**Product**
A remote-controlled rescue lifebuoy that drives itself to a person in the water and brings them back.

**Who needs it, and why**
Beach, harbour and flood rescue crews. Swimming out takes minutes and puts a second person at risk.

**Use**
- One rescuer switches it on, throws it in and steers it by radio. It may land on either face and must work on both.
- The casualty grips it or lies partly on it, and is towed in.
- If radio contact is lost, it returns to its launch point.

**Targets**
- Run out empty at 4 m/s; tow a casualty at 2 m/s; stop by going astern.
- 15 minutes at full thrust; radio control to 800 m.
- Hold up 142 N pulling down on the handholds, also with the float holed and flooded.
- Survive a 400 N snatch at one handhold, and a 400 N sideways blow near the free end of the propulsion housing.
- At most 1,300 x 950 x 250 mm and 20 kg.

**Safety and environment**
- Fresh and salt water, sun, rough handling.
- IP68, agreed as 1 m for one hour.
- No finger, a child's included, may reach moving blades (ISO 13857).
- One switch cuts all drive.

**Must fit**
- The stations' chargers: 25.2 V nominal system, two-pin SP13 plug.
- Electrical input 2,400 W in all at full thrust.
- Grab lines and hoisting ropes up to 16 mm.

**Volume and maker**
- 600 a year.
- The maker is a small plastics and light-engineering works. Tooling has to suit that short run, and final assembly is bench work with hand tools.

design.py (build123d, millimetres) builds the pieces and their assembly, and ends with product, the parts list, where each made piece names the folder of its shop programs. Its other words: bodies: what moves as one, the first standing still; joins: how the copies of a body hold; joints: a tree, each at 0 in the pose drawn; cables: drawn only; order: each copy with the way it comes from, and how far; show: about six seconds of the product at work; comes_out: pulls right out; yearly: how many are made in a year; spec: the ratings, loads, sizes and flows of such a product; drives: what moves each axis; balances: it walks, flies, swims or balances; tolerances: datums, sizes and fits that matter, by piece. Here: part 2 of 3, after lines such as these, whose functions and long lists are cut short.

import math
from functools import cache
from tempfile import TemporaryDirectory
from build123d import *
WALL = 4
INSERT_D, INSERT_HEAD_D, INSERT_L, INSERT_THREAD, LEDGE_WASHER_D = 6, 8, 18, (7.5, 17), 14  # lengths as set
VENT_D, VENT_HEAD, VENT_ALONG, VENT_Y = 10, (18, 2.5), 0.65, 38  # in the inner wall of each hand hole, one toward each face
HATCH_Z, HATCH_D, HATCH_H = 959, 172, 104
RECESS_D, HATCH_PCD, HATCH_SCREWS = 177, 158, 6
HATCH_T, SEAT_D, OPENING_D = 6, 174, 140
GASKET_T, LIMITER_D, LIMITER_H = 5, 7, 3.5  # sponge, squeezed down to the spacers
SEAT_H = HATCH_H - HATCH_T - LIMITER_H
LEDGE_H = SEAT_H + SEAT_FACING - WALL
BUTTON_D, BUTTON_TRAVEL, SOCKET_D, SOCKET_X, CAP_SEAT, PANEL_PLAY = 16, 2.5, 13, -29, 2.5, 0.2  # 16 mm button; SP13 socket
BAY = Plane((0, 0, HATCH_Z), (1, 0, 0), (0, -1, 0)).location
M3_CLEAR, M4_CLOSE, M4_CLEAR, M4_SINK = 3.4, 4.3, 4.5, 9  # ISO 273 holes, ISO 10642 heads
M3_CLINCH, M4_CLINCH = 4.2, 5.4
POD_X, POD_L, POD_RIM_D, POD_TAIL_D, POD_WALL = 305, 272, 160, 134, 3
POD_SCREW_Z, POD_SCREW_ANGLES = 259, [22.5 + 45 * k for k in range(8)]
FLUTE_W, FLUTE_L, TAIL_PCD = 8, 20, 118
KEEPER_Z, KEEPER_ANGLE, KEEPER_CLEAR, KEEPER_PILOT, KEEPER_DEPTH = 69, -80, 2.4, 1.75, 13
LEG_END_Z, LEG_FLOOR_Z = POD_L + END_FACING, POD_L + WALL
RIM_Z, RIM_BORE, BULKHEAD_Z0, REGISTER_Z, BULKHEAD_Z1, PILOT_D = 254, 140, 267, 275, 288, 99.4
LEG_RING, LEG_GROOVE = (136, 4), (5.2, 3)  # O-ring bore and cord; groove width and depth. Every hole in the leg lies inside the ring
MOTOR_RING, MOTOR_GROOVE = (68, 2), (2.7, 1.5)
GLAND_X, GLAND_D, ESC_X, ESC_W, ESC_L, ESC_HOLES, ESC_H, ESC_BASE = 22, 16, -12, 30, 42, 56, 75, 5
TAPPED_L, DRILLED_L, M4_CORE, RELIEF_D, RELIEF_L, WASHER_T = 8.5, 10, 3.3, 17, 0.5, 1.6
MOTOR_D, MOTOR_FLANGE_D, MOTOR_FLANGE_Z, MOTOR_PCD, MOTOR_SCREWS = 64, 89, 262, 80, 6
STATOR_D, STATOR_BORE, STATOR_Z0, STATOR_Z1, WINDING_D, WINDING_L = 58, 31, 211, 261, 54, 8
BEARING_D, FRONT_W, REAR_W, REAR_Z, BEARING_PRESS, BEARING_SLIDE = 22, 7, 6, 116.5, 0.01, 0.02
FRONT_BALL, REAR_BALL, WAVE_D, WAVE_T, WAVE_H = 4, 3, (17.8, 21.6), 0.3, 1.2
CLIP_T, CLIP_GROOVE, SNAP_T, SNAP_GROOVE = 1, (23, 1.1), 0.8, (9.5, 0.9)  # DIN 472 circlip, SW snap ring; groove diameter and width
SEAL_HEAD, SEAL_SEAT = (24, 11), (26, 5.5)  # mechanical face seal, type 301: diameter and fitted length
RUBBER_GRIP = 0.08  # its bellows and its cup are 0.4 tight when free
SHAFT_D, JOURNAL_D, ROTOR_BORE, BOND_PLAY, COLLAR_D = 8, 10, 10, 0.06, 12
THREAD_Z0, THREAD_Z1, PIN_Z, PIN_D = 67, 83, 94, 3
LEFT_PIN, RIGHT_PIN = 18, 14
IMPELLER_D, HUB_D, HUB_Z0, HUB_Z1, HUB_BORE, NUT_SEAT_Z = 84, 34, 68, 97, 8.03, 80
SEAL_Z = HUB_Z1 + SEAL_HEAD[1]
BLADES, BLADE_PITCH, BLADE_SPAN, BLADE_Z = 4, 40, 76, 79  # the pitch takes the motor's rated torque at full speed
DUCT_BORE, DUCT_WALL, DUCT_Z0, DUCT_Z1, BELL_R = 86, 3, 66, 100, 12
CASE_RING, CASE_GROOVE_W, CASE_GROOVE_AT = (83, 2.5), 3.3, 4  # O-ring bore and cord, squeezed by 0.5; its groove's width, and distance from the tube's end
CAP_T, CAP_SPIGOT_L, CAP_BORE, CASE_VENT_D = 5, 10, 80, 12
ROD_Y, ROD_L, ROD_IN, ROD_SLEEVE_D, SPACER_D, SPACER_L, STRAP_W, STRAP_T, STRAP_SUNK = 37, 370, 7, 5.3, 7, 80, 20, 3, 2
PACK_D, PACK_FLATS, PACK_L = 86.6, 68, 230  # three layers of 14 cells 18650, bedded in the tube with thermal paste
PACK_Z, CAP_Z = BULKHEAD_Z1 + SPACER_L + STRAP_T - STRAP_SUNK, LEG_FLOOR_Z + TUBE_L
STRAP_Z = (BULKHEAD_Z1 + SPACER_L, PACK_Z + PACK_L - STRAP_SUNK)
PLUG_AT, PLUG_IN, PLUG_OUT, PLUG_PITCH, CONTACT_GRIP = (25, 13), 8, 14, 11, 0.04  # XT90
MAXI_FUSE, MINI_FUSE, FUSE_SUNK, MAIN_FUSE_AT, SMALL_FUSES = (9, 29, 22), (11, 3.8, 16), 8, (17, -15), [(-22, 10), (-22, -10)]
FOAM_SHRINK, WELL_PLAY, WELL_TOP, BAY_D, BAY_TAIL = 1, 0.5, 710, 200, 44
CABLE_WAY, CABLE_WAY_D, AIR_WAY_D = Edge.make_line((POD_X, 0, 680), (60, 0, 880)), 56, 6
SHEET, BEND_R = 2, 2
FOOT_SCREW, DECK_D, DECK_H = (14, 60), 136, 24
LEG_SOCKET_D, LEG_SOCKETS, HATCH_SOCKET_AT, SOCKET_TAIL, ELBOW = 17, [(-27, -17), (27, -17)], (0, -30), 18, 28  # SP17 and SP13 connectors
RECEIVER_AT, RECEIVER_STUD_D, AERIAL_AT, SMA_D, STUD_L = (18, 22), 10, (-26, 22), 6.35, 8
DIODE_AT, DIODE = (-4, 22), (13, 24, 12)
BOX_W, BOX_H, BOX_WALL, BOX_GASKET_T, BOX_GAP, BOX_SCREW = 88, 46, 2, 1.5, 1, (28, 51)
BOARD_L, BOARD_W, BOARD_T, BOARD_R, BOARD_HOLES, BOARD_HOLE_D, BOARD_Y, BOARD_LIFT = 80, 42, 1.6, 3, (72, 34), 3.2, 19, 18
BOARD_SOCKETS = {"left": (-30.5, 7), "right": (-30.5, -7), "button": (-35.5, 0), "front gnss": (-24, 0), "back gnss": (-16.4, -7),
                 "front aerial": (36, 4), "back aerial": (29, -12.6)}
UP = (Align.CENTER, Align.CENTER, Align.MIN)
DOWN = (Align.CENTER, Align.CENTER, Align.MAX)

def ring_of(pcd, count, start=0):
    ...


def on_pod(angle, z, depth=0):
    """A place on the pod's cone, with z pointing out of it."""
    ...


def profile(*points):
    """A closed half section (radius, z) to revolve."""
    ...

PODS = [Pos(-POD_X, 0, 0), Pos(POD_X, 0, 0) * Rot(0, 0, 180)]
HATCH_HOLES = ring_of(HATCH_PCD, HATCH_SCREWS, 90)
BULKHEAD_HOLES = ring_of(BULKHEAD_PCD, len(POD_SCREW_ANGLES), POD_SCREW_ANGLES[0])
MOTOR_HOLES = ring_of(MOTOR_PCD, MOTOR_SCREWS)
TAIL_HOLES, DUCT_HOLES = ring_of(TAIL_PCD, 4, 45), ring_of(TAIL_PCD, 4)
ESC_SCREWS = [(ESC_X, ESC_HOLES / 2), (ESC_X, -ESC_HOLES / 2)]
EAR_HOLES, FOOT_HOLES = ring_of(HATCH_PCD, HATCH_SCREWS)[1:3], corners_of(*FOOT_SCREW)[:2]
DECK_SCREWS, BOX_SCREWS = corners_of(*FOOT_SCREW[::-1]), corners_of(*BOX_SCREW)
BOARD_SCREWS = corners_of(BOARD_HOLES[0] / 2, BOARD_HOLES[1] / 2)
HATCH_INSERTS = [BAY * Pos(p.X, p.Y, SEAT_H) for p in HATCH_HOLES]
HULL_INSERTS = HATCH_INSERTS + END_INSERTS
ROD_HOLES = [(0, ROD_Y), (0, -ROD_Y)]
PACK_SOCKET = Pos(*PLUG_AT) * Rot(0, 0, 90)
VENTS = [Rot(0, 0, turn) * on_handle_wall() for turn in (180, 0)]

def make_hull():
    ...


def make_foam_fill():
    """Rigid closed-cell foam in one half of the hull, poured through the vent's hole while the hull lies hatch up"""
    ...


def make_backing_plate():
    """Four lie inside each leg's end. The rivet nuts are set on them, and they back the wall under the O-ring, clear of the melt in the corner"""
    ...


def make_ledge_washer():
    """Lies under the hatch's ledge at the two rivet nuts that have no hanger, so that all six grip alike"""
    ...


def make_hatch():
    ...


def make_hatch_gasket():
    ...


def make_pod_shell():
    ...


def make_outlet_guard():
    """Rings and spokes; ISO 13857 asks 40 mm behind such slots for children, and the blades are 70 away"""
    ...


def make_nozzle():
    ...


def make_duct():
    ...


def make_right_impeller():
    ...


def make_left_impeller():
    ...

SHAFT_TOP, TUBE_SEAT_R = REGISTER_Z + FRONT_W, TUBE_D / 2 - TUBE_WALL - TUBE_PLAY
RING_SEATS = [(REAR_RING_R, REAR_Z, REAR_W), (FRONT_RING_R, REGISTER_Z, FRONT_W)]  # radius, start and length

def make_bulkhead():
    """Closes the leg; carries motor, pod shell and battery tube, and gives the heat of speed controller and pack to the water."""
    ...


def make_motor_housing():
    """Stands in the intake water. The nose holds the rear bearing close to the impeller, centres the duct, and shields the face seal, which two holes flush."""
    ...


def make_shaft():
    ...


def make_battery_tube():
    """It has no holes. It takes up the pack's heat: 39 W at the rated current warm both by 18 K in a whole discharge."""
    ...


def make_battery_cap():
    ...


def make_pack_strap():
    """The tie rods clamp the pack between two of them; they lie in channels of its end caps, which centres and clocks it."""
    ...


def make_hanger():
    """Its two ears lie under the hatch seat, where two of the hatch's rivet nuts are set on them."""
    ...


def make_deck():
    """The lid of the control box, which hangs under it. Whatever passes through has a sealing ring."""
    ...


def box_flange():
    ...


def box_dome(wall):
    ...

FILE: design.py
def make_control_box():
    outside, room, flange = box_dome(0), box_dome(BOX_WALL), box_flange()
    with BuildPart() as box:
        add(outside)
        extrude(flange, amount=BOX_WALL)
        add(room, mode=Mode.SUBTRACT)
        with Locations(*BOX_SCREWS):
            Hole(M3_CLEAR / 2)
        for at, d in ((RECEIVER_AT, RECEIVER_STUD_D), (AERIAL_AT, SMA_D)):
            with Locations(Rot(0, 0, 180) * Pos(*at)):
                Hole((d + PANEL_PLAY) / 2)
    return box.part


def make_box_gasket():
    flange = box_flange()
    with BuildPart() as gasket:
        with BuildSketch():
            add(flange)
            RectangleRounded(BOX_W - 2 * BOX_WALL, BOX_W - 2 * BOX_WALL, 4, mode=Mode.SUBTRACT)
            with Locations(*BOX_SCREWS):
                Circle(M3_CLEAR / 2, mode=Mode.SUBTRACT)
        extrude(amount=BOX_GASKET_T)
    return gasket.part


def make_control_board():
    with BuildPart() as board:
        with BuildSketch():
            RectangleRounded(BOARD_L, BOARD_W, BOARD_R)
            with Locations(*BOARD_SCREWS):
                Circle(BOARD_HOLE_D / 2, mode=Mode.SUBTRACT)
        extrude(amount=BOARD_T)
    return board.part


# ================================================================ bought units
def turned(*points):
    with BuildPart() as part:
        revolve(profile(*points), Axis.Z)
    return part.part


def sleeve(bore, d, z0, z1):
    return turned((bore / 2, z0), (d / 2, z0), (d / 2, z1), (bore / 2, z1))


def make_stator():
    bore, iron, copper = STATOR_BORE / 2, (STATOR_D - BOND_PLAY) / 2, WINDING_D / 2
    with BuildPart() as stator:
        revolve(profile((bore + 1.5, STATOR_Z0 - WINDING_L), (copper, STATOR_Z0 - WINDING_L), (copper, STATOR_Z1 + WINDING_L), (bore + 1.5, STATOR_Z1 + WINDING_L)), Axis.Z)
        fillet(stator.edges().filter_by(GeomType.CIRCLE), 3)
        revolve(profile((bore, STATOR_Z0), (iron, STATOR_Z0), (iron, STATOR_Z1), (bore, STATOR_Z1)), Axis.Z)
        with Locations((0, 0, STATOR_Z0)), PolarLocations(bore, 12, 15):
            Box(2, 2, STATOR_Z1 - STATOR_Z0, align=UP, mode=Mode.SUBTRACT)
    return stator.part


def make_rotor():
    return sleeve(ROTOR_BORE, STATOR_BORE - 1, STATOR_Z0, STATOR_Z1)


def ball_row(bore, width, ball, play=0):
    """A bearing's balls are drawn as one ring, with the outer race"""
    with BuildPart() as row, Locations((0, 0, width / 2)):
        Torus((bore + BEARING_D) / 4, ball / 2 + play)
    return row.part


def inner_ring(bore, width, ball):
    row = ball_row(bore, width, ball, 0.05)
    with BuildPart() as ring:
        Cylinder((bore + BEARING_D) / 4 - 0.3 * ball, width, align=UP)
        Hole(bore / 2)
        add(row, mode=Mode.SUBTRACT)
    return ring.part


def outer_ring(bore, width, ball):
    row = ball_row(bore, width, ball)
    with BuildPart() as ring:
        Cylinder(BEARING_D / 2, width, align=UP)
        chamfer(ring.edges().filter_by(GeomType.CIRCLE), 0.3)
        Hole((bore + BEARING_D) / 4 - 0.2 * ball)
        add(row)
    return ring.part


def make_bearing_inner_ring():
    return inner_ring(SHAFT_D, FRONT_W, FRONT_BALL)


def make_bearing_outer_ring():
    return outer_ring(SHAFT_D, FRONT_W, FRONT_BALL)


def make_rear_bearing_inner_ring():
    return inner_ring(JOURNAL_D, REAR_W, REAR_BALL)


def make_rear_bearing_outer_ring():
    return outer_ring(JOURNAL_D, REAR_W, REAR_BALL)


def make_wave_spring():
    wave = (WAVE_H - WAVE_T) / 2
    rims = [Edge.make_spline([p + Vector(0, 0, wave + wave * math.cos(k * math.pi / 6)) for k, p in enumerate(ring_of(d, 36))], periodic=True) for d in WAVE_D]
    with BuildPart() as spring:
        extrude(Face.make_surface_from_curves(*rims), amount=WAVE_T, dir=(0, 0, 1))
    return spring.part


def make_bore_circlip():
    r = CLIP_GROOVE[0] / 2
    with BuildPart() as clip:
        with BuildSketch():
            Circle(r)
            with Locations((0, -0.5)):
                Circle(r - 2, mode=Mode.SUBTRACT)
            with PolarLocations(r - 2.2, 2, -119, 116):
                Circle(2)
                Circle(1, mode=Mode.SUBTRACT)
            Rectangle(5.1, 2 * r, align=(Align.CENTER, Align.MAX), mode=Mode.SUBTRACT)
        extrude(amount=CLIP_T)
    return clip.part


def make_shaft_circlip():
    with BuildPart() as clip:
        Cylinder(SNAP_GROOVE[0] / 2 + 1.3, SNAP_T, align=UP)
        Hole(SNAP_GROOVE[0] / 2)
        Box(2, COLLAR_D, SNAP_T, align=(Align.CENTER, Align.MAX, Align.MIN), mode=Mode.SUBTRACT)
    return clip.part


def make_seal_head():
    """Rubber bellows, spring and carbon ring. It turns with the shaft, and the impeller's hub holds it at its fitted length."""
    (d, length), r = SEAL_HEAD, (JOURNAL_D - RUBBER_GRIP) / 2
    return turned((r, 0), (10, 0), (10, 4), (d / 2, 4), (d / 2, length - 2), (9, length - 2), (9, length), (7, length), (7, 5), (r, 5))


def make_seal_seat():
    """A lapped silicon carbide ring in a rubber cup."""
    r, length = (SEAL_SEAT[0] + RUBBER_GRIP) / 2, SEAL_SEAT[1]
    return turned((6.5, 0), (r, 0), (r, length - 0.6), (r - 0.4, length), (6.5, length))


def make_vent_plug():
    """The membrane lies at the bottom of the hole in its head."""
    (d, height), r = VENT_HEAD, VENT_D / 2
    return turned((0, 0), (3.5, 0), (3.5, -WALL - 2), (r - 0.5, -WALL - 2), (r, -WALL - 1), (r, 0), (d / 2, 0), (d / 2, 1), (d / 2 - 2, height), (2, height), (2, 0.5), (0, 0.5))


def o_ring(bore, cord):
    with BuildPart() as ring:
        Torus((bore + cord) / 2, cord / 2)
    return ring.part


def make_leg_o_ring():
    return o_ring(*LEG_RING)


def make_motor_o_ring():
    return o_ring(*MOTOR_RING)


def make_case_o_ring():
    return o_ring(*CASE_RING)


def make_case_vent():
    with BuildPart() as vent:
        revolve(profile((3, -6), (CASE_VENT_D / 2, -6), (CASE_VENT_D / 2, 0), (7.5, 0), (7.5, 6), (6.5, 7), (0, 7), (0, 4), (3, 4)), Axis.Z)
        with BuildSketch():
            RegularPolygon(8, 6, major_radius=False)
            Circle(3, mode=Mode.SUBTRACT)
        extrude(amount=4)
    return vent.part


def make_cable_gland():
    with BuildPart() as gland:
        revolve(profile((0, -8), (GLAND_D / 2, -8), (GLAND_D / 2, 7), (9.2, 7), (9.2, 18), (6.5, 23), (0, 23)), Axis.Z)
        for z, height in ((0, 4.5), (7, 8)):
            with BuildSketch(Plane.XY.offset(z)):
                RegularPolygon(9.5, 6, major_radius=False)
            extrude(amount=height)
        Hole(5)
    return gland.part


def plug_outline(grip=0):
    """XT90: keyed by two cut corners."""
    with BuildSketch() as outline:
        Rectangle(21 - grip, 10 - grip)
        chamfer(outline.vertices().group_by(Axis.X)[0], 2.5)
    return outline.sketch


def make_power_plug():
    outline = plug_outline()
    with BuildPart() as plug:
        extrude(outline, amount=-PLUG_IN)
        with BuildSketch():
            RectangleRounded(22.5, 11, 2)
        extrude(amount=PLUG_OUT - 4)
        with GridLocations(PLUG_PITCH, 0, 2, 1):
            Cylinder(3.5, PLUG_OUT, align=UP)
    return plug.part


def make_speed_controller():
    with BuildPart() as esc:
        with BuildSketch():
            RectangleRounded(ESC_W, ESC_HOLES + 10, 4)
        extrude(amount=ESC_BASE)
        with BuildSketch():
            RectangleRounded(ESC_W, ESC_L, 3)
        extrude(amount=ESC_H)
        with GridLocations(0, ESC_HOLES, 1, 2):
            Hole(M4_CLEAR / 2)
    return esc.part


def make_battery_pack():
    """Drive socket and main fuse aft, the two small fuses forward. Its flats leave ways for air, the tie rods and the signal lead."""
    socket = PACK_SOCKET * plug_outline(CONTACT_GRIP)
    with BuildPart() as pack:
        with BuildSketch() as section:
            Circle(PACK_D / 2)
            Rectangle(2 * PACK_D, PACK_FLATS, mode=Mode.INTERSECT)
            fillet(section.vertices().filter_by(lambda v: abs(v.Y) > 1), 10)
        extrude(amount=PACK_L)
        fillet(pack.edges().filter_by(Axis.Z, reverse=True), 3)
        with Locations(*[(0, 0, z) for z in (0, PACK_L)]):
            Box(STRAP_W + PANEL_PLAY, PACK_D, 2 * STRAP_SUNK, mode=Mode.SUBTRACT)
        extrude(socket, amount=PLUG_IN, mode=Mode.SUBTRACT)
        for places, z, (length, width, _) in (([MAIN_FUSE_AT], 0, MAXI_FUSE), (SMALL_FUSES, PACK_L, MINI_FUSE)):
            with Locations((0, 0, z)), Locations(*places):
                Box(length - CONTACT_GRIP, width - CONTACT_GRIP, 2 * FUSE_SUNK, mode=Mode.SUBTRACT)
    return pack.part


def blade_fuse(size):
    with BuildPart() as fuse:
        Box(*size, align=UP)
        chamfer(fuse.edges().group_by(Axis.Z)[0], 0.8)
    return fuse.part


def make_main_fuse():
    return blade_fuse(MAXI_FUSE)


def make_charge_fuse():
    return blade_fuse(MINI_FUSE)


def make_control_fuse():
    return blade_fuse(MINI_FUSE)


def make_charge_diode():
    with BuildPart() as block:
        with BuildSketch():
            RectangleRounded(*DIODE[:2], 2)
        extrude(amount=DIODE[2])
        Hole(2, 8)
    return block.part


def panel_socket(d):
    r = d / 2
    return turned((0, -SOCKET_TAIL), (r - 1, -SOCKET_TAIL), (r - 1, -STUD_L), (r, -STUD_L), (r, 0), (r + 3, 0), (r + 3, CAP_SEAT), (r, CAP_SEAT), (r, 10), (0, 10))


def elbow_plug(d):
    """Keyed, with a screwed coupling ring; its leads leave toward -y."""
    r = d / 2
    with BuildPart() as plug:
        revolve(profile((r, CAP_SEAT), (r + 3.5, CAP_SEAT), (r + 3.5, 15), (r + 1, 16), (r + 1, ELBOW + r), (r - 1, ELBOW + r + 2), (0, ELBOW + r + 2), (0, 11), (r, 11)), Axis.Z)
        with BuildSketch(Plane.XZ), Locations((0, ELBOW)):
            Circle(r - 1)
        extrude(amount=ELBOW)
    return plug.part


def make_leg_socket():
    return panel_socket(LEG_SOCKET_D)


def make_leg_plug():
    return elbow_plug(LEG_SOCKET_D)


def make_hatch_socket():
    return panel_socket(SOCKET_D)


def make_hatch_plug():
    return elbow_plug(SOCKET_D)


def make_satellite_receiver():
    with BuildPart() as receiver:
        with BuildSketch():
            RectangleRounded(28, 28, 4)
        extrude(amount=9)
        chamfer(receiver.edges().group_by(Axis.Z)[-1], 1.5)
        Cylinder(RECEIVER_STUD_D / 2, STUD_L, align=DOWN)
    return receiver.part


def make_aerial():
    return turned((0, -STUD_L), (SMA_D / 2, -STUD_L), (SMA_D / 2, 0), (5, 0), (5, 12), (3.5, 54), (2.5, 55), (0, 55))


def make_button_body():
    with BuildPart() as body:
        revolve(profile((0, -26), (7, -26), (7, -15), (BUTTON_D / 2, -15), (BUTTON_D / 2, 0), (9, 0), (9, 1.2), (8.2, 2), (6.1, 2), (6.1, -0.5 - BUTTON_TRAVEL), (0, -0.5 - BUTTON_TRAVEL)), Axis.Z)
        with Locations((0, 0, -26)), GridLocations(8, 0, 2, 1):
            Box(0.5, 2.8, 7, align=DOWN)
    return body.part


def make_button():
    return turned((0, -0.5), (6, -0.5), (6, 2), (5.7, 2.3), (0, 2.3))


def make_charging_socket():
    r = SOCKET_D / 2
    with BuildPart() as socket:
        revolve(profile((0, -14), (5.5, -14), (5.5, -10), (r, -10), (r, 0), (9.5, 0), (9.5, CAP_SEAT), (r, CAP_SEAT), (r, 10), (4.8, 10), (4.8, 3), (0, 3)), Axis.Z)
        with Locations((0, 0, -20)), GridLocations(4.5, 0, 2, 1):
            Cylinder(0.8, 28, align=UP)
    return socket.part


def make_charging_cap():
    with BuildPart() as cap:
        revolve(profile((SOCKET_D / 2, 0), (9.5, 0), (9.5, 9), (8, 10.5), (3, 10.5), (3, 12), (4.5, 12), (4, 13.5), (0, 13.5), (0, 8.5), (SOCKET_D / 2, 8.5)), Axis.Z)
        with PolarLocations(10.2, 12, 15):
            Hole(1.3)
    return cap.part


# ================================================================ fasteners
def screw(d, length, head, key):
    """The head's outline runs from the shank to its top."""
    with BuildPart() as bolt:
        revolve(profile((0, -length), (0.39 * d, -length), (d / 2, 0.12 * d - length), *head, (0, head[-1][1])), Axis.Z)
        with BuildSketch(Plane.XY.offset(head[-1][1])):
            RegularPolygon(key / 2, 6, major_radius=False)
        extrude(amount=-0.4 * d, mode=Mode.SUBTRACT)
    return bolt.part


def cap_screw(length):
    return screw(4, length, [(2, 0), (3.5, 0), (3.5, 3.6), (3.15, 4)], 3)


def button_screw(d, length):
    return screw(d, length, [(d / 2, 0), (0.95 * d, 0), (0.95 * d, 0.08 * d), (0.86 * d, 0.22 * d), (0.65 * d, 0.42 * d), (0.42 * d, 0.55 * d)], d / 2 + 0.5)


def sunk_screw(d, length):
    return screw(d, length, [(d / 2, -0.62 * d), (1.11 * d, 0)], d / 2 + 0.5)


def nut(d, flats, height, collar=0):
    with BuildPart() as hexagon:
        with BuildSketch():
            RegularPolygon(flats / 2, 6, major_radius=False)
        extrude(amount=height)
        if collar:
            with Locations((0, 0, height)):
                Cone(0.47 * flats, 0.4 * flats, collar, align=UP)
        Hole(d / 2)
    return hexagon.part


def clinch_nut(d, shank, body, height):
    return turned((d / 2, -0.9), (shank / 2, -0.9), (shank / 2, 0), (body / 2, 0), (body / 2, height), (d / 2, height))


def tapping_screw(d, length, head_d, head_h):
    with BuildPart() as tapper:
        revolve(profile((0, -length), (0.1 * d, -length), (d / 2, 0.8 * d - length), (d / 2, 0), (head_d / 2, 0), (head_d / 2, 0.57 * head_h), (head_d / 3, head_h), (0, head_h)), Axis.Z)
        with Locations((0, 0, head_h)), PolarLocations(0, 2, angular_range=180):
            Box(d, 0.23 * d, 0.9 * head_h, mode=Mode.SUBTRACT)
    return tapper.part


def make_hull_insert():
    """A rivet nut at its length as set on a grip of 6, drawn without the collar that its neck folds to"""
    r, head, (neck, floor) = INSERT_D / 2, INSERT_HEAD_D / 2, INSERT_THREAD
    return turned((2.35, 0), (head, 0), (r, r - head), (r, 0.5 - INSERT_L), (r - 0.5, -INSERT_L), (0, -INSERT_L), (0, -floor), (2, -floor), (2, -neck), (2.35, -neck))


def make_hatch_spacer():
    return sleeve(4.3, LIMITER_D, 0, LIMITER_H)


def make_pack_spacer():
    return sleeve(M4_CLOSE, SPACER_D, 0, SPACER_L)


def make_rod_sleeve():
    """It keeps the tie rod's thread off the pack's wrap."""
    return sleeve(M4_CLOSE, ROD_SLEEVE_D, 0, PACK_L - 2 * STRAP_SUNK)


def make_tie_rod():
    return turned((0, -ROD_L), (1.55, -ROD_L), (2, 0.5 - ROD_L), (2, 0), (0, 0))


def make_pack_nut():
    return nut(4, 7, 3.2, 1.8)


def make_cap_nut():
    return nut(4, 7, 3.2)


def dowel(length):
    r = PIN_D / 2
    return turned((0, 0), (r - 0.3, 0), (r, 0.3), (r, length - 0.3), (r - 0.3, length), (0, length))


def make_left_drive_pin():
    return dowel(LEFT_PIN)


def make_right_drive_pin():
    return dowel(RIGHT_PIN)


def make_board_standoff():
    """Its hexagonal head, which is pressed flush into the deck, is not drawn"""
    top = SHEET + BOARD_LIFT
    return turned((0, 0), (M3_CLINCH / 2, 0), (M3_CLINCH / 2, top), (1.5, top), (1.5, top - 8), (0, top - 8))


def make_impeller_washer():
    return sleeve(8.4, 16, 0, WASHER_T)


def make_impeller_nut():
    return nut(8, 13, 6.8, 2.4)


def make_button_nut():
    return nut(BUTTON_D, 18, 3)


def make_socket_nut():
    return nut(SOCKET_D, 17, 3)


def make_leg_socket_nut():
    return nut(LEG_SOCKET_D, 21, 3)


def make_receiver_nut():
    return nut(RECEIVER_STUD_D, 13, 3)


def make_aerial_nut():
    return nut(SMA_D, 8, 2)


def make_small_clinch_nut():
    return clinch_nut(3, M3_CLINCH, 6.3, 1.5)


def make_large_clinch_nut():
    return clinch_nut(4, M4_CLINCH, 7.9, 2)


def make_hatch_screw():
    return sunk_screw(4, 22)


def make_pod_screw():
    return button_screw(4, 10)


def make_deck_screw():
    return button_screw(4, 8)


def make_diode_screw():
    return cap_screw(8)


def make_box_screw():
    return button_screw(3, 8)


def make_board_screw():
    return button_screw(3, 6)


def make_bulkhead_screw():
    return cap_screw(20)


def make_motor_screw():
    return cap_screw(12)


def make_tail_screw():
    return tapping_screw(3.5, 13, 6.6, 2.9)


def make_keeper_screw():
    return tapping_screw(2.2, 9.5, 4.2, 1.8)


# ================================================================ places
FLIP = Rot(180, 0, 0)
PANEL = BAY * Pos(0, 0, HATCH_H)
DECK = BAY * Pos(0, 0, DECK_H)
BOX = DECK * Pos(0, 0, -SHEET) * Rot(0, 180, 0)
BOX_TOP = BOX * Pos(0, 0, BOX_GAP + BOX_H) * Rot(0, 0, 180)
BOARD = BOX * Pos(0, BOARD_Y, BOARD_LIFT)
SKY_FACES = [(DECK, SHEET), (BOX_TOP, BOX_WALL)]  # whichever face of the buoy is up, one of these walls looks at the sky
HANGERS = [BAY * Rot(0, 0, turn) for turn in (90, -90)]
BACKINGS = [Pos(0, 0, LEG_FLOOR_Z) * Rot(0, 0, 90 * k) for k in range(4)]
LEDGE_WASHERS = [BAY * Pos(p.X, p.Y, LEDGE_H - SHEET) for p in HATCH_HOLES[::3]]
CASE_RINGS = [Pos(0, 0, z + way * (CASE_GROOVE_AT + CASE_GROOVE_W / 2)) for z, way in ((LEG_FLOOR_Z, 1), (CAP_Z, -1))]


def in_pods(piece, *places):
    return [pod * at * piece for pod in PODS for at in places or [Location()]]


def placed(piece, places):
    return [at * piece for at in places]


def at_height(frame, points, z, turn=Location()):
    return [frame * Pos(*tuple(p)[:2], z) * turn for p in points]


if __name__ == "__main__":
    axis = Location()
    assembly = Compound(children=[
        Location() * make_hull(),  # Hull-1
        *placed(make_hull_insert(), HULL_INSERTS),  # Hull insert
        *in_pods(make_backing_plate(), *BACKINGS),  # Backing plate
        *placed(make_ledge_washer(), LEDGE_WASHERS),  # Ledge washer
        *placed(make_vent_plug(), VENTS),  # Vent plug
        *placed(make_foam_fill(), [Rot(0, 0, 180), Location()]),  # Foam fill
        BAY * Pos(0, 0, SEAT_H) * make_hatch_gasket(),  # Hatch gasket-1
        *placed(make_hatch_spacer(), HATCH_INSERTS),  # Hatch spacer
        PANEL * Pos(0, 0, -HATCH_T) * make_hatch(),  # Hatch-1
        *placed(make_hatch_screw(), at_height(PANEL, HATCH_HOLES, 0)),  # Hatch screw
        PANEL * make_button_body(),  # Button body-1
        PANEL * make_button(),  # Button-1
        PANEL * Pos(0, 0, -HATCH_T) * FLIP * make_button_nut(),  # Button nut-1
        PANEL * Pos(SOCKET_X, 0, 0) * make_charging_socket(),  # Charging socket-1
        *placed(make_socket_nut(), [PANEL * Pos(SOCKET_X, 0, -HATCH_T) * FLIP, DECK * Pos(*HATCH_SOCKET_AT, -SHEET) * FLIP]),  # Socket nut
        PANEL * Pos(SOCKET_X, 0, CAP_SEAT) * make_charging_cap(),  # Charging cap-1
        *in_pods(make_pod_shell()),  # Pod shell
        *in_pods(make_pod_screw(), *[on_pod(a, POD_SCREW_Z) for a in POD_SCREW_ANGLES]),  # Pod screw
        *in_pods(make_outlet_guard(), Pos(0, 0, POD_WALL)),  # Outlet guard
        *in_pods(make_nozzle()),  # Nozzle
        *in_pods(make_keeper_screw(), on_pod(KEEPER_ANGLE, KEEPER_Z)),  # Keeper screw
        *in_pods(make_duct()),  # Duct
        *in_pods(make_tail_screw(), *at_height(axis, TAIL_HOLES, FLUTE_L, FLIP), *at_height(axis, DUCT_HOLES, DUCT_Z0 - DUCT_WALL, FLIP)),  # Tail screw
        *in_pods(make_bulkhead()),  # Bulkhead
        *in_pods(make_leg_o_ring(), Pos(0, 0, LEG_END_Z - LEG_GROOVE[1] + LEG_RING[1] / 2)),  # Leg O-ring
        *in_pods(make_bulkhead_screw(), *at_height(axis, BULKHEAD_HOLES, BULKHEAD_Z0, FLIP)),  # Bulkhead screw
        *in_pods(make_motor_housing()),  # Motor housing
        *in_pods(make_motor_o_ring(), Pos(0, 0, BULKHEAD_Z0 + MOTOR_GROOVE[1] - MOTOR_RING[1] / 2)),  # Motor O-ring
        *in_pods(make_motor_screw(), *at_height(axis, MOTOR_HOLES, MOTOR_FLANGE_Z, FLIP), *at_height(axis, ESC_SCREWS, BULKHEAD_Z1 + ESC_BASE)),  # Motor screw
        *in_pods(make_stator()),  # Stator
        *in_pods(make_rotor()),  # Rotor
        *in_pods(make_shaft()),  # Shaft
        *in_pods(make_bearing_inner_ring(), Pos(0, 0, REGISTER_Z)),  # Bearing inner ring
        *in_pods(make_bearing_outer_ring(), Pos(0, 0, REGISTER_Z)),  # Bearing outer ring
        *in_pods(make_wave_spring(), Pos(0, 0, SHAFT_TOP)),  # Wave spring
        *in_pods(make_rear_bearing_inner_ring(), Pos(0, 0, REAR_Z)),  # Rear bearing inner ring
        *in_pods(make_rear_bearing_outer_ring(), Pos(0, 0, REAR_Z)),  # Rear bearing outer ring
        *in_pods(make_bore_circlip(), Pos(0, 0, REAR_Z - CLIP_T)),  # Bore circlip
        *in_pods(make_shaft_circlip(), Pos(0, 0, REAR_Z - SNAP_T)),  # Shaft circlip
        *in_pods(make_seal_seat(), Pos(0, 0, SEAL_Z)),  # Seal seat
        *in_pods(make_seal_head(), Pos(0, 0, HUB_Z1)),  # Seal head
        PODS[0] * Pos(-LEFT_PIN / 2, 0, PIN_Z) * Rot(0, 90, 0) * make_left_drive_pin(),  # Left drive pin-1
        PODS[1] * Pos(-RIGHT_PIN / 2, 0, PIN_Z) * Rot(0, 90, 0) * make_right_drive_pin(),  # Right drive pin-1
        PODS[0] * make_left_impeller(),  # Left impeller-1
        PODS[1] * make_right_impeller(),  # Right impeller-1
        *in_pods(make_impeller_washer(), Pos(0, 0, NUT_SEAT_Z) * FLIP),  # Impeller washer
        *in_pods(make_impeller_nut(), Pos(0, 0, NUT_SEAT_Z - WASHER_T) * FLIP),  # Impeller nut
        *in_pods(make_cable_gland(), Pos(GLAND_X, 0, BULKHEAD_Z1), Pos(GLAND_X, 0, CAP_Z + CAP_T)),  # Cable gland
        *in_pods(make_speed_controller(), Pos(ESC_X, 0, BULKHEAD_Z1)),  # Speed controller

        *in_pods(make_power_plug(), Pos(0, 0, PACK_Z) * PACK_SOCKET * FLIP),  # Power plug
        *in_pods(make_battery_tube(), Pos(0, 0, LEG_FLOOR_Z)),  # Battery tube
        *in_pods(make_battery_cap(), Pos(0, 0, CAP_Z)),  # Battery cap
        *in_pods(make_case_o_ring(), *CASE_RINGS),  # Case O-ring
        *in_pods(make_case_vent(), Pos(-GLAND_X, 0, CAP_Z + CAP_T)),  # Case vent
        *in_pods(make_tie_rod(), *at_height(axis, ROD_HOLES, BULKHEAD_Z1 - ROD_IN + ROD_L)),  # Tie rod
        *in_pods(make_cap_nut(), *at_height(axis, ROD_HOLES, CAP_Z + CAP_T)),  # Cap nut
        *in_pods(make_pack_spacer(), *at_height(axis, ROD_HOLES, BULKHEAD_Z1)),  # Pack spacer
        *in_pods(make_pack_strap(), *[Pos(0, 0, z) for z in STRAP_Z]),  # Pack strap
        *in_pods(make_rod_sleeve(), *at_height(axis, ROD_HOLES, STRAP_Z[0] + STRAP_T)),  # Rod sleeve
        *in_pods(make_pack_nut(), *at_height(axis, ROD_HOLES, STRAP_Z[1] + STRAP_T)),  # Pack nut
        *in_pods(make_battery_pack(), Pos(0, 0, PACK_Z)),  # Battery pack
        *in_pods(make_main_fuse(), Pos(*MAIN_FUSE_AT, PACK_Z + FUSE_SUNK) * FLIP),  # Main fuse
        *in_pods(make_charge_fuse(), Pos(*SMALL_FUSES[0], PACK_Z + PACK_L - FUSE_SUNK)),  # Charge fuse
        *in_pods(make_control_fuse(), Pos(*SMALL_FUSES[1], PACK_Z + PACK_L - FUSE_SUNK)),  # Control fuse
        *placed(make_hanger(), HANGERS),  # Hanger
        *placed(make_large_clinch_nut(), [at for hanger in HANGERS for at in at_height(hanger, FOOT_HOLES, DECK_H - 2 * SHEET, FLIP)]),  # Large clinch nut
        DECK * Pos(0, 0, -SHEET) * make_deck(),  # Deck-1
        *placed(make_deck_screw(), at_height(DECK, DECK_SCREWS, 0)),  # Deck screw
        *placed(make_small_clinch_nut(), at_height(DECK, BOX_SCREWS, 0)),  # Small clinch nut
        *placed(make_leg_socket(), at_height(DECK, LEG_SOCKETS, 0)),  # Leg socket
        *placed(make_leg_socket_nut(), at_height(DECK, LEG_SOCKETS, -SHEET, FLIP)),  # Leg socket nut
        *placed(make_leg_plug(), at_height(DECK, LEG_SOCKETS, 0)),  # Leg plug
        DECK * Pos(*HATCH_SOCKET_AT) * make_hatch_socket(),  # Hatch socket-1
        DECK * Pos(*HATCH_SOCKET_AT) * make_hatch_plug(),  # Hatch plug-1
        DECK * Pos(*DIODE_AT, -SHEET) * FLIP * make_charge_diode(),  # Charge diode-1
        DECK * Pos(*DIODE_AT) * make_diode_screw(),  # Diode screw-1
        *placed(make_board_standoff(), at_height(BOARD, BOARD_SCREWS, -BOARD_LIFT - SHEET)),  # Board standoff
        BOARD * make_control_board(),  # Control board-1
        *placed(make_board_screw(), at_height(BOARD, BOARD_SCREWS, BOARD_T)),  # Board screw
        BOX * make_box_gasket(),  # Box gasket-1
        BOX * Pos(0, 0, BOX_GAP) * make_control_box(),  # Control box-1
        *placed(make_box_screw(), at_height(BOX, BOX_SCREWS, BOX_GAP + BOX_WALL)),  # Box screw
        *placed(make_satellite_receiver(), [face * Pos(*RECEIVER_AT) for face, _ in SKY_FACES]),  # Satellite receiver
        *placed(make_receiver_nut(), [face * Pos(*RECEIVER_AT, -wall) * FLIP for face, wall in SKY_FACES]),  # Receiver nut
        *placed(make_aerial(), [face * Pos(*AERIAL_AT) for face, _ in SKY_FACES]),  # Aerial
        *placed(make_aerial_nut(), [face * Pos(*AERIAL_AT, -wall) * FLIP for face, wall in SKY_FACES]),  # Aerial nut
    ])


# ================================================================ wiring
# Signal leads end in keyed JST plugs and the motors' leads in bullet plugs, which are not drawn
def spot(frame, x, y, z):
    return (frame * Pos(x, y, z)).position


def lead(d, colour, *corners):
    """A cable along a line of corners, each rounded to a little over three diameters."""
    corners = [Vector(p) for p in corners]
    ways = [(b - a).normalized() for a, b in zip(corners, corners[1:])]
    through = [(corners[0], ways[0])]
    for corner, before, after in zip(corners[1:], ways, ways[1:]):
        reach = 3.2 * d * math.tan(math.radians(max(before.get_angle(after), 30)) / 2)
        through += [(corner - before * reach, before), (corner + after * reach, after)]
    through.append((corners[-1], ways[-1]))
    return {"d": d, "finish": f"{colour} rubber", "through": [["hull", list(p), list(way)] for p, way in through]}


def run(frame, *points):
    return [spot(frame, *p) for p in points]


def leg_wiring(side):
    """A drive's own leads, and its three cables to the bow, which leave by the cap's gland, end in one plug and are drawn through the leg with a cord."""
    pod, way, (x, y) = PODS[side], 2 * side - 1, LEG_SOCKETS[side]
    cables, flank, middle, pack_top = [], ESC_X + ESC_W / 2, BULKHEAD_Z1 + ESC_H / 2, PACK_Z + PACK_L
    for colour, pole in (("red", PLUG_AT[1] + PLUG_PITCH / 2), ("black", PLUG_AT[1] - PLUG_PITCH / 2)):
        cables.append(lead(5, colour, *run(pod, (flank, pole, middle), (PLUG_AT[0], pole, middle), (PLUG_AT[0], pole, PACK_Z - PLUG_OUT))))
    cores = [(GLAND_X + p.X, p.Y) for p in ring_of(4.8, 3)]
    for core, colour, top in zip(cores, ("yellow", "blue", "orange"), (middle + 16, middle + 10, middle + 10)):
        cables.append(lead(4, colour, *run(pod, (flank, core[1], top), (*core, top), (*core, STATOR_Z1 + WINDING_L))))

    def from_bow(core):
        lane = 2 * way * core[1]
        height, bend = DECK_H + ELBOW + lane, spot(pod, *core, WELL_TOP - core[0] / 2)
        mouth = CABLE_WAY @ 0.9
        return [*run(BAY, (x, y - ELBOW, height), (x, y - ELBOW - 20, height)), (way * mouth.X, -lane, mouth.Z), bend]

    cables += [lead(4, colour, *from_bow(core), spot(pod, *core, pack_top)) for core, colour in zip(cores[::2], ("red", "grey"))]
    beside, over = (ESC_X - 3, PACK_FLATS / 2 + 3), pack_top + 20
    return [*cables, lead(4, "white", *from_bow(cores[1]), *run(pod, (*cores[1], over), (*beside, over), (*beside, middle), (beside[0], ESC_L / 2, middle)))]


def box_wiring():
    """Wired on the bench. The two leads to the box's own aerial and receiver are long enough for it to lie beside the deck."""
    tail, stud, far = SOCKET_TAIL - SHEET, STUD_L - SHEET, BOX_GAP + BOX_H - STUD_L
    (hx, hy), (rx, ry), (ax, ay), (dx, dy) = ((-x, y) for x, y in (HATCH_SOCKET_AT, RECEIVER_AT, AERIAL_AT, DIODE_AT))
    edge = BOARD_Y - BOARD_W / 2 - 3

    def to_board(d, colour, socket, height, *points):
        x, y = BOARD_SOCKETS[socket]
        return lead(d, colour, *run(BOX, *points, (x, y + BOARD_Y, height)), spot(BOARD, x, y, BOARD_T))

    def to_diode(lane, x, y):
        return lead(2.5, "red", *run(BOX, (x, y, tail), (x, y, tail + 9), (dx + lane, edge, tail + 9), (dx + lane, edge, 6), (dx + lane, dy - DIODE[1] / 2, 6)))

    cables = [
        to_diode(0, hx, hy + 3),
        to_board(2, "green", "button", 34, (hx, hy - 3, tail), (hx, hy - 3, 34), (hx, edge, 34)),
        to_board(2.5, "grey", "front gnss", 37, (rx, ry, stud), (rx, ry, 14.5), (rx, edge, 14.5), (rx, edge, 37)),
        to_board(2.5, "grey", "back gnss", 40, (rx, -ry, far), (rx, -ry, 29), (36, -36, 29), (36, edge, 40)),
        to_board(1.2, "black", "front aerial", 26, (ax, ay, stud), (ax, ay, 12), (36, edge, 12), (36, edge, 26)),
        to_board(1.2, "black", "back aerial", 43, (ax, -ay, far), (ax, -ay, 34), (-34, -38, 38), (-34, 0, 43)),
    ]
    for name, (x, y), way in zip(SIDES, LEG_SOCKETS, (1, -1)):
        cables += [
            to_board(2.5, "grey", name, 30, (-x - 2 * way, y + 2, tail), (-x - 2 * way, y + 2, 30)),
            to_diode(4 * way, -x - 4 * way, y),
            lead(2.5, "black", *run(BOX, (hx + 3 * way, hy, tail), (hx + 3 * way, hy, tail + 9), (-x, y - 4, tail + 9), (-x, y - 4, tail))),
        ]
    return cables


def hatch_wiring():
    """The four leads lie in a bight, so that the hatch can be lifted aside and unplugged. Their solder joints are potted."""
    (x, y), height, cables = HATCH_SOCKET_AT, DECK_H + ELBOW, []
    for d, colour, lane, end, under in ((2.5, "red", -3.5, SOCKET_X - 2.25, 17), (2.5, "black", -0.8, SOCKET_X + 2.25, 17), (1.6, "green", 1.6, -4, 30), (1.6, "green", 3.4, 4, 30)):
        cables.append(lead(d, colour, *run(BAY, (x + lane, y - ELBOW, height), (x + lane, -135, height), (end, -135, 74), (end, -20, HATCH_H - under), (end, -0.8, HATCH_H - under))))
    return cables


def cap_tether():
    loop = [("hull", (8, 5, 1), (2, 1, 0)), ("hull", (21, 10, 3), (2, 1, 0.3)), ("hull", (23.5, 15, 5), (-1, 2, 0.5)), ("hull", (18, 17, 7), (-2, -0.7, 0.3)), ("cap", (5, 8, 8), (-2, -1.6, 0))]
    return {"d": 1.8, "finish": "#40141c plastic", "through": [[body, list(spot(PANEL, SOCKET_X + x, y, z)), [u, -w, v]] for body, (x, y, z), (u, v, w) in loop]}


# ================================================================ assembly
AFT, FORE, OUT, IN = [0, 0, -1], [0, 0, 1], [0, -1, 0], [0, 1, 0]
SIDES = ("left", "right")


def copies(name, count, first=1):
    return [f"{name}-{first + k}" for k in range(count)]


def of_side(side, name, count=1):
    return copies(name, count, 1 + side * count)


def put(names, way, travel):
    return {"put": names, "from": list(way), "travel": travel}


def outward(place):
    return Plane(place).z_dir


def turning_parts(side):
    names = ("Shaft", "Rotor", "Bearing inner ring", "Rear bearing inner ring", "Shaft circlip", "Seal head", "Impeller washer", "Impeller nut")
    return [f"{name}-{side + 1}" for name in names] + [f"{SIDES[side].capitalize()} {name}-1" for name in ("drive pin", "impeller")]


def drive_joins(side):
    n = side + 1
    return [
        [f"Stator-{n}", f"Motor housing-{n}", "glue"], [f"Rotor-{n}", f"Shaft-{n}", "glue"],  # retaining compound
        [f"Rear bearing outer ring-{n}", f"Motor housing-{n}", "press"],
        # The pin is m6 in H7; it is drawn at nominal size
        [f"{SIDES[side].capitalize()} drive pin-1", f"Shaft-{n}", "press"],
        *([f"{name}-{n}", f"Shaft-{n}", "press"] for name in ("Bearing inner ring", "Rear bearing inner ring", "Seal head")),
        [f"Seal seat-{n}", f"Motor housing-{n}", "press"],
        [f"Bore circlip-{n}", f"Motor housing-{n}", "snap"], [f"Shaft circlip-{n}", f"Shaft-{n}", "snap"],
        # Plugs and fuses hold by their sprung contacts and pull out by hand
        [f"Power plug-{n}", f"Battery pack-{n}", "press"],
        *([f"{name} fuse-{n}", f"Battery pack-{n}", "press"] for name in ("Main", "Charge", "Control")),
    ]


def hull_joins():
    """Each rivet nut is pulled until its neck folds behind the hanger, washer or backing plate that lies on the wall."""
    nuts = copies("Hull insert", len(HULL_INSERTS))
    return [
        *([insert, "Hull-1", "crimp"] for insert in nuts),
        *([insert, f"Hanger-{k + 1}", "crimp"] for k in (0, 1) for insert in nuts[3 * k + 1:3 * k + 3]),
        *([nuts[3 * k], f"Ledge washer-{k + 1}", "crimp"] for k in (0, 1)),
        *([insert, f"Backing plate-{k // 2 + 1}", "crimp"] for k, insert in enumerate(nuts[HATCH_SCREWS:])),
        *([vent, "Hull-1", "weld"] for vent in copies("Vent plug", 2)),  # spin-welded
    ]


def hull_steps():
    steps = [{"put": ["Hull-1"]}]
    for k, (pod, hanger) in enumerate(zip(PODS, HANGERS)):
        for plate, at in zip(of_side(k, "Backing plate", len(BACKINGS)), BACKINGS):
            inward = (Plane(pod * at).x_dir + Plane(pod * at).y_dir) * -39
            steps.append({"put": [plate], "path": [[0, 0, 5], list(inward), [0, 0, -40]]})
        steps += [
            {"group": f"hanger {k + 1}", "steps": [{"put": of_side(k, "Hanger")}, put(of_side(k, "Large clinch nut", 2), IN, 20)]},
            {"put": [f"@hanger {k + 1}"], "path": [list(Plane(hanger).y_dir * -60), [0, -180, 0]]},
            {"put": of_side(k, "Ledge washer"), "path": [[0, 0, 60 * k - 30], [0, -40, 0]]},
        ]
    steps += [put([insert], outward(at), 25) for insert, at in zip(copies("Hull insert", len(HULL_INSERTS)), HULL_INSERTS)]
    steps += [{"put": [fill], "in_place": "poured"} for fill in copies("Foam fill", 2)]
    return steps + [put([vent], outward(at), 80) for vent, at in zip(copies("Vent plug", 2), VENTS)]


def drive_steps(side):
    """Motor and battery case are built, wired and leak-tested on the bench, and slide into the leg as one.
    With the hull nose down, the pump is then stacked on the motor's nose, and the shell goes over it."""
    name, pod = SIDES[side], PODS[side]

    def my(piece, count=1):
        return of_side(side, piece, count)

    screws, tappers = my("Motor screw", MOTOR_SCREWS + 2), my("Tail screw", 8)
    glands, rings, straps = my("Cable gland", 2), my("Case O-ring", 2), my("Pack strap", 2)
    return [
        # Shaft and rotor are balanced as one when the bond has cured, before the front bearing goes on
        {"group": f"{name} rotor", "steps": [{"put": my("Shaft")}, put(my("Rotor"), FORE, 80), put(my("Bearing inner ring") + my("Bearing outer ring"), FORE, 15)]},
        {"group": f"{name} bulkhead", "steps": [
            {"put": my("Bulkhead")}, put(my("Wave spring"), AFT, 40), put(my("Motor O-ring"), AFT, 25), put(my("Leg O-ring"), FORE, 25),
            put(rings[:1], FORE, 20), put(glands[:1], FORE, 20),
        ]},
        {"group": f"{name} pack", "steps": [{"put": my("Battery pack")}, put(my("Main fuse"), AFT, 20), put(my("Charge fuse") + my("Control fuse"), FORE, 20)]},
        {"group": f"{name} cap", "steps": [{"put": my("Battery cap")}, put(rings[1:], AFT, 20), put(glands[1:], FORE, 20), put(my("Case vent"), FORE, 20)]},
        # The rear bearing is pressed in by its outer ring; a sleeve through the nose backs its inner ring while the shaft is pressed in
        {"group": f"{name} drive", "steps": [
            {"put": my("Motor housing")}, put(my("Rear bearing inner ring") + my("Rear bearing outer ring"), AFT, 35), put(my("Bore circlip"), AFT, 30),
            put(my("Stator"), FORE, 85), put([f"@{name} rotor"], FORE, 220), put(my("Shaft circlip"), AFT, 60),
            put([f"@{name} bulkhead"], FORE, 40), put(screws[:MOTOR_SCREWS], AFT, 220), put(my("Seal seat") + my("Seal head"), AFT, 60),
            put([f"{name.capitalize()} drive pin-1"], Plane(pod).x_dir, 60),
            put(my("Speed controller"), FORE, 40), put(screws[MOTOR_SCREWS:], FORE, 90),
            put(my("Tie rod", 2), FORE, 90), put(my("Pack spacer", 2), FORE, ROD_L), put(straps[:1], FORE, ROD_L),
            put(my("Rod sleeve", 2), FORE, ROD_L), put([f"@{name} pack"], FORE, ROD_L),
            put(straps[1:], FORE, 60), put(my("Pack nut", 2), FORE, 60), {"put": my("Power plug"), "path": [[0, 0, -PLUG_IN - 1], list(Plane(pod).x_dir * 80)]},
            put(my("Battery tube"), FORE, ROD_L + 20), put([f"@{name} cap"], FORE, 40), put(my("Cap nut", 2), FORE, 40),
        ]},
        put([f"@{name} drive"], AFT, 420),
        put(my("Bulkhead screw", len(BULKHEAD_HOLES)), AFT, 230),
        put(my("Duct"), AFT, 70), put([f"{name.capitalize()} impeller-1"], AFT, 50), put(my("Impeller washer"), AFT, 35), put(my("Impeller nut"), AFT, 35),
        put(my("Nozzle"), AFT, 20), put(tappers[4:], AFT, 85), put(my("Outlet guard"), AFT, 20),
        put(my("Pod shell"), AFT, 280), put(tappers[:4], AFT, 45),
        put(my("Keeper screw"), outward(pod * on_pod(KEEPER_ANGLE, KEEPER_Z)), 25),
        *(put([bolt], outward(pod * on_pod(a, POD_SCREW_Z)), 20) for bolt, a in zip(my("Pod screw", len(POD_SCREW_ANGLES)), POD_SCREW_ANGLES)),
    ]


def bow_steps():
    """The control box is wired and shut on the bench, and goes in dead through the hatch opening; the legs are plugged in after the last tool has left."""
    return [
        {"group": "box", "steps": [{"put": ["Control box-1"]}, put(["Aerial-2", "Satellite receiver-2"], IN, 20), put(["Aerial nut-2", "Receiver nut-2"], OUT, 55)]},
        {"group": "deck", "steps": [
            {"put": ["Deck-1"]}, put(copies("Small clinch nut", 4) + copies("Board standoff", 4), OUT, 30),
            put(["Aerial-1", "Satellite receiver-1", "Hatch socket-1", *copies("Leg socket", 2)], OUT, 30),
            put(["Aerial nut-1", "Receiver nut-1", "Socket nut-2", *copies("Leg socket nut", 2)], IN, 30),
            put(["Charge diode-1"], IN, 30), put(["Diode screw-1"], OUT, 70),
            put(["Control board-1"], IN, 30), put(copies("Board screw", 4), IN, 30), put(["Box gasket-1"], IN, 40),
            put(["@box"], IN, 40), put(copies("Box screw", 4), IN, 110),
        ]},
        put(["@deck"], OUT, 200),
        put(copies("Deck screw", 4), OUT, 100),
        put(copies("Leg plug", 2), OUT, 90),
        put(["Hatch gasket-1"], OUT, 20),
        put(copies("Hatch spacer", HATCH_SCREWS), OUT, 20),
        {"group": "hatch", "steps": [
            {"put": ["Hatch-1"]}, put(["Button body-1", "Button-1"], OUT, 45), put(["Button nut-1"], IN, 40),
            put(["Charging socket-1"], OUT, 30), put(["Socket nut-1"], IN, 40), put(["Charging cap-1"], OUT, 20),
        ]},
        put(["Hatch plug-1"], OUT, 90),
        put(["@hatch"], OUT, 50),
        put(copies("Hatch screw", HATCH_SCREWS), OUT, 40),
    ]


def made(folder, material, finish, **more):
    return {"folder": folder, "material": material, "finish": finish, **more}


def bought(name, material, finish, grams, *threads, **more):
    return {"bought": name, "material": material, "finish": finish, "grams": grams, **({"threads": list(threads)} if threads else {}), **more}


def stainless(name):
    return {"bought": name, "material": "stainless steel 316", "finish": "stainless steel"}


def thread(male, d, pitch, z0, z1, at=Location()):
    return {"male": male, "d": d, "pitch": pitch, "from": list(spot(at, 0, 0, z0)), "to": list(spot(at, 0, 0, z1))}


def sealing_screw(head, length, grams, start=0):
    name = f"sealing {head} screw M4 x {length}, with a captive O-ring under the head"
    return bought(name, "stainless steel 316", "stainless steel", grams, thread(True, 4, 0.7, start, -length))


def socket_threads(d):
    return thread(True, d, 1, 0, -STUD_L), thread(True, d, 1, CAP_SEAT, 10)


MOTOR = "frameless brushless motor 58 x 50, sensorless, 24 V 1000 W, 300 KV"
BUTTON = "panel push button 16 mm, latching, flush, 3 A, IP68 with its sealing ring"
SOCKET = "SP13 charging socket, 2 pins, 13 A, IP68, with sealing ring and tethered cap"
PACK = ("lithium-ion battery pack 7S6P of 15 milliohm power cells, 25.2 V 15 Ah, 80 A, with protection board, balancer, thermistor, "
        "switched and precharged XT90 outlet, and three fuse holders in its rigid end caps")
SEAL = "mechanical face seal, type 301, 10 mm shaft, carbon on silicon carbide, NBR bellows, 316 spring"
AERIAL = "stub aerial 868 MHz with sealed SMA bulkhead and U.FL lead"

product = {
    "name": "Remote-controlled rescue lifebuoy",
    "yearly": 600,
    "pieces": {
        "Hull": made("hull", "HDPE", "#e8202e plastic"),  # moulded with a struck-out hand fused into both faces of each leg, which is not drawn
        "Hatch": made("hatch", "ASA", "#ec3550 plastic"),
        "Hatch gasket": made("hatch_gasket", "foam", "#6a1418 rubber"),  # closed-cell silicone sponge
        "Pod shell": made("pod_shell", "PC", "black plastic"),  # impact grade: a struck bar bends, and does not splinter
        "Outlet guard": made("outlet_guard", "stainless steel 316", "stainless steel"),
        "Nozzle": made("nozzle", "PP-GF30", "dark grey plastic"),
        "Duct": made("duct", "PP-GF30", "dark grey plastic"),
        "Left impeller": made("left_impeller", "stainless steel 316", "stainless steel"),
        "Right impeller": made("right_impeller", "stainless steel 316", "stainless steel"),
        "Shaft": made("shaft", "stainless steel 316", "stainless steel"),
        "Motor housing": made("motor_housing", "aluminium 6061-T6", "black anodised aluminium"),
        "Bulkhead": made("bulkhead", "aluminium 6061-T6", "black anodised aluminium"),
        "Hanger": made("hanger", "aluminium 5052-H32", "aluminium"),
        "Backing plate": made("backing_plate", "aluminium 5052-H32", "aluminium"),
        "Battery tube": made("battery_tube", "aluminium 6063-T6", "aluminium"),
        "Battery cap": made("battery_cap", "aluminium 6061-T6", "black anodised aluminium"),
        "Pack strap": made("pack_strap", "aluminium 5052-H32", "aluminium"),
        "Ledge washer": made("ledge_washer", "aluminium 5052-H32", "aluminium"),
        "Deck": made("deck", "aluminium 5052-H32", "aluminium"),
        "Control box": made("control_box", "ABS V0", "light grey plastic"),
        "Box gasket": made("box_gasket", "foam", "black rubber"),  # closed-cell silicone sponge
        "Control board": made("control_board", "FR4", "green"),
        "Foam fill": bought("two-part polyurethane resin, poured; cures rigid, with closed pores, at 35 kg/m3", "rigid polyurethane resin", "#e9dfb4 plastic", 515),
        "Stator": bought(MOTOR, "electrical steel M270-35A", "copper", 600),
        "Rotor": bought(MOTOR, "steel", "steel", 220),
        "Bearing inner ring": {"bought": "BEARING 608", "material": "stainless steel 420", "finish": "stainless steel"},
        "Bearing outer ring": {"bought": "BEARING 608", "material": "stainless steel 420", "finish": "stainless steel"},
        "Rear bearing inner ring": {"bought": "BEARING 6900", "material": "stainless steel 420", "finish": "stainless steel"},
        "Rear bearing outer ring": {"bought": "BEARING 6900", "material": "stainless steel 420", "finish": "stainless steel"},
        "Wave spring": bought("wave spring washer for bearing 608, 21.6 x 17.8 x 0.3, 30 N", "spring steel", "bright steel", 0.3, flexible=True),  # 2.06 high when free
        "Bore circlip": bought("bore circlip DIN 472 22 x 1, groove 23 x 1.1", "spring steel", "blackened spring steel", 1, flexible=True),
        "Shaft circlip": bought("shaft circlip without lugs, SW 10 x 0.8, groove 9.5 x 0.9", "spring steel", "blackened spring steel", 0.3, flexible=True),
        "Seal seat": bought(SEAL, "ceramic", "dark grey", 5),
        "Seal head": bought(SEAL, "stainless steel 316", "stainless steel", 9),
        "Vent plug": bought("spin-weld vent plug with ePTFE membrane, IP68, bursts outward at 0.3 bar", "HDPE", "#e8202e plastic", 0.7),
        "Leg O-ring": {"bought": "ORING {}x{}".format(*LEG_RING), "material": "rubber NBR"},
        "Motor O-ring": {"bought": "ORING {}x{}".format(*MOTOR_RING), "material": "rubber NBR"},
        "Case O-ring": {"bought": "ORING {}x{}".format(*CASE_RING), "material": "rubber NBR"},
        "Case vent": bought("screw-in pressure vent M12 x 1.5 with ePTFE membrane and sealing ring, IP68, bursts outward at 0.3 bar", "PA6", "black plastic", 2,
                            thread(True, CASE_VENT_D, 1.5, 0, -6)),
        "Cable gland": bought("brass cable gland M16 x 1.5, IP68, with sealing ring and insert for 3 x 4 mm", "brass", "nickel", 22, thread(True, GLAND_D, 1.5, 0, -8)),
        "Speed controller": bought("potted brushless speed controller, reversing, 18 to 34 V 100 A, aluminium base, battery leads, three bullet sockets, isolated signal socket", "aluminium", "#2f5fa8 paint", 170),
        "Power plug": bought("XT90 plug, keyed, 90 A", "PA6", "yellow plastic", 8),
        "Battery pack": bought(PACK, "PVC", "#2a6fd0 plastic", 2150),
        "Charge diode": bought("double blocking diode module, Schottky, common anode, 45 V 15 A, insulated aluminium base", "PBT-GF30 V0", "black plastic", 9, thread(False, 4, 0.7, 0, 8)),
        "Charge fuse": bought("mini blade fuse 32 V 10 A", "PA6", "red plastic", 0.6),
        "Control fuse": bought("mini blade fuse 32 V 2 A", "PA6", "grey plastic", 0.6),
        "Main fuse": bought("maxi blade fuse 32 V 70 A", "PA6", "#b08850 plastic", 6),
        "Leg socket": bought("SP17 panel socket, 10 pins, 5 A each, IP68, with sealing ring", "PA6", "black plastic", 9, *socket_threads(LEG_SOCKET_D)),
        "Leg socket nut": bought("panel nut M17 x 1 for an SP17 socket", "PA6", "black plastic", 0.6, thread(False, LEG_SOCKET_D, 1, 0, 3)),
        "Leg plug": bought("SP17 elbow plug, keyed, 10 shrouded contacts, 5 A each, IP68, potted", "PA6", "black plastic", 18, thread(False, LEG_SOCKET_D, 1, CAP_SEAT, 11)),
        "Hatch socket": bought("SP13 panel socket, 6 shrouded contacts, 5 A each, IP68, with sealing ring", "PA6", "black plastic", 6, *socket_threads(SOCKET_D)),
        "Hatch plug": bought("SP13 elbow plug, keyed, 6 pins, 5 A each, IP68, potted", "PA6", "black plastic", 11, thread(False, SOCKET_D, 1, CAP_SEAT, 11)),
        "Satellite receiver": bought("potted GNSS receiver with compass and patch aerial, 5 V 0.25 W, hollow M10 stud with sealing ring, multi-core cable", "ABS", "black plastic", 18,
                                     thread(True, RECEIVER_STUD_D, 1, 0, -STUD_L)),
        "Receiver nut": bought("panel nut M10 x 1", "brass", "nickel", 1.7, thread(False, RECEIVER_STUD_D, 1, 0, 3)),
        "Aerial": bought(AERIAL, "brass", "black plastic", 7, thread(True, SMA_D, 0.7, 0, -8)),
        "Aerial nut": bought(AERIAL, "brass", "brass", 0.5, thread(False, SMA_D, 0.7, 0, 2)),
        "Button body": bought(BUTTON, "stainless steel 316", "stainless steel", 13.7, thread(True, BUTTON_D, 1, 0, -15)),
        "Button": bought(BUTTON, "stainless steel 316", "stainless steel", 2.3),
        "Button nut": bought(BUTTON, "brass", "nickel", 2.4, thread(False, BUTTON_D, 1, 0, 3)),
        "Charging socket": bought(SOCKET, "PA6", "black plastic", 6, thread(True, SOCKET_D, 1, 0, -10), thread(True, SOCKET_D, 1, CAP_SEAT, 10)),
        "Socket nut": bought("panel nut M13 x 1 for an SP13 socket", "PA6", "black plastic", 1, thread(False, SOCKET_D, 1, 0, 3)),
        "Charging cap": bought(SOCKET, "PA6", "#2456c8 plastic", 2, thread(False, SOCKET_D, 1, 0, 8.5)),
        "Hull insert": bought("closed-end blind rivet nut M4, countersunk, knurled, sealed under the head, grip 4.5 to 7.5", "stainless steel 316", "stainless steel", 2.4,
                              thread(False, 4, 0.7, *(-z for z in INSERT_THREAD))),
        "Hatch spacer": bought("round spacer M4 x 3.5, plain, outside 7, nylon", "PA6", "white plastic", 0.1),
        "Board standoff": bought("blind self-clinching standoff M3 x 20", "stainless steel 316", "stainless steel", 1.8,
                                 thread(False, 3, 0.5, SHEET + BOARD_LIFT, SHEET + BOARD_LIFT - 8)),
        "Small clinch nut": stainless("CLINCH M3"),
        "Large clinch nut": stainless("CLINCH M4"),
        "Left drive pin": stainless("ISO2338 3x18"),  # both drive pins are ordered cold-drawn
        "Right drive pin": stainless("ISO2338 3x14"),
        "Impeller washer": stainless("ISO7089 M8"),
        "Impeller nut": stainless("ISO7040 M8"),  # snug, 1.5 N m: it seats the hub on the shaft's shoulder
        # Machine screws have a nylon locking patch, and insulating paste where they meet aluminium
        "Hatch screw": sealing_screw("countersunk socket", 22, 2.5, -2.5),
        "Pod screw": stainless("ISO7380 M4x10"),
        "Deck screw": stainless("ISO7380 M4x8"),
        "Tie rod": stainless(f"ROD M4x{ROD_L}"),  # set to a height gauge, with stud lock
        "Pack nut": stainless("ISO10511 M4"),  # 0.6 N m over its running torque
        # 0.5 N m over its running torque: it pulls on the same rod, and more would lift the pack nut off its strap
        "Cap nut": bought("sealing hexagon nut M4, with a moulded silicone insert that seals thread and face", "stainless steel 316", "stainless steel", 0.8, thread(False, 4, 0.7, 0, 3.2)),
        "Pack spacer": bought(f"aluminium round spacer M4 x {SPACER_L}, plain, outside {SPACER_D}", "aluminium", "aluminium", 5.2),
        "Rod sleeve": bought("PTFE insulating sleeving AWG 6, standard wall, cut to length", "PTFE", "white plastic", 3.7),
        "Diode screw": sealing_screw("socket cap", 8, 1.8),
        "Box screw": stainless("ISO7380 M3x8"),
        "Board screw": stainless("ISO7380 M3x6"),
        "Bulkhead screw": sealing_screw("socket cap", 20, 3),
        "Motor screw": stainless("ISO4762 M4x12"),
        "Tail screw": stainless("TAPPING 3.5x13"),
        "Keeper screw": stainless("TAPPING 2.2x9.5"),
    },
    "bodies": {"hull": ["Hull-1"], "left rotor": turning_parts(0), "right rotor": turning_parts(1), "button": ["Button-1"], "cap": ["Charging cap-1"]},
    "joins": [
        *hull_joins(), *drive_joins(0), *drive_joins(1),
        *([clinch, f"Hanger-{k + 1}", "press"] for k in (0, 1) for clinch in of_side(k, "Large clinch nut", 2)),
        *([clinch, "Deck-1", "press"] for clinch in copies("Small clinch nut", 4) + copies("Board standoff", 4)),
    ],
    "tolerances": {"Shaft": {"features": [{"at": [r, 0, z + length / 2], "size": "js5"} for r, z, length in RING_SEATS]}},
    "joints": [
        {"name": "left jet", "type": "hinge", "on": "hull", "moves": "left rotor", "at": [-POD_X, 0, BLADE_Z], "axis": AFT},
        {"name": "right jet", "type": "hinge", "on": "hull", "moves": "right rotor", "at": [POD_X, 0, BLADE_Z], "axis": FORE},
        {"name": "power", "type": "slide", "on": "hull", "moves": "button", "at": list(PANEL.position), "axis": IN, "range": [0, BUTTON_TRAVEL]},
        {"name": "cap", "type": "screw", "on": "hull", "moves": "cap", "at": list(spot(PANEL, SOCKET_X, 0, CAP_SEAT)), "axis": OUT, "pitch": 1, "range": [0, 2880], "comes_out": True},
    ],
    # Direct drive. 300 KV is 0.032 N m an ampere: 47 A rated, 72 A peak, 6500 rpm under load.
    # By estimate, each pump then moves 17 litres a second and pushes with 115 N, while its pod is wholly under water.
    # The sea stands 109 over its axis when the buoy is empty and 63 with 142 N on the handles; the bell mouth's radius is 55.
    "drives": [{"joint": f"{name} jet", "by": [f"Stator-{k + 1}", f"Rotor-{k + 1}"], "rated": 1.5, "peak": 2.3, "speed": 39000, "brake": False} for k, name in enumerate(SIDES)],
    "balances": True,  # it swims, and is stored lying or hung; stood on its pods it tips at 8 degrees
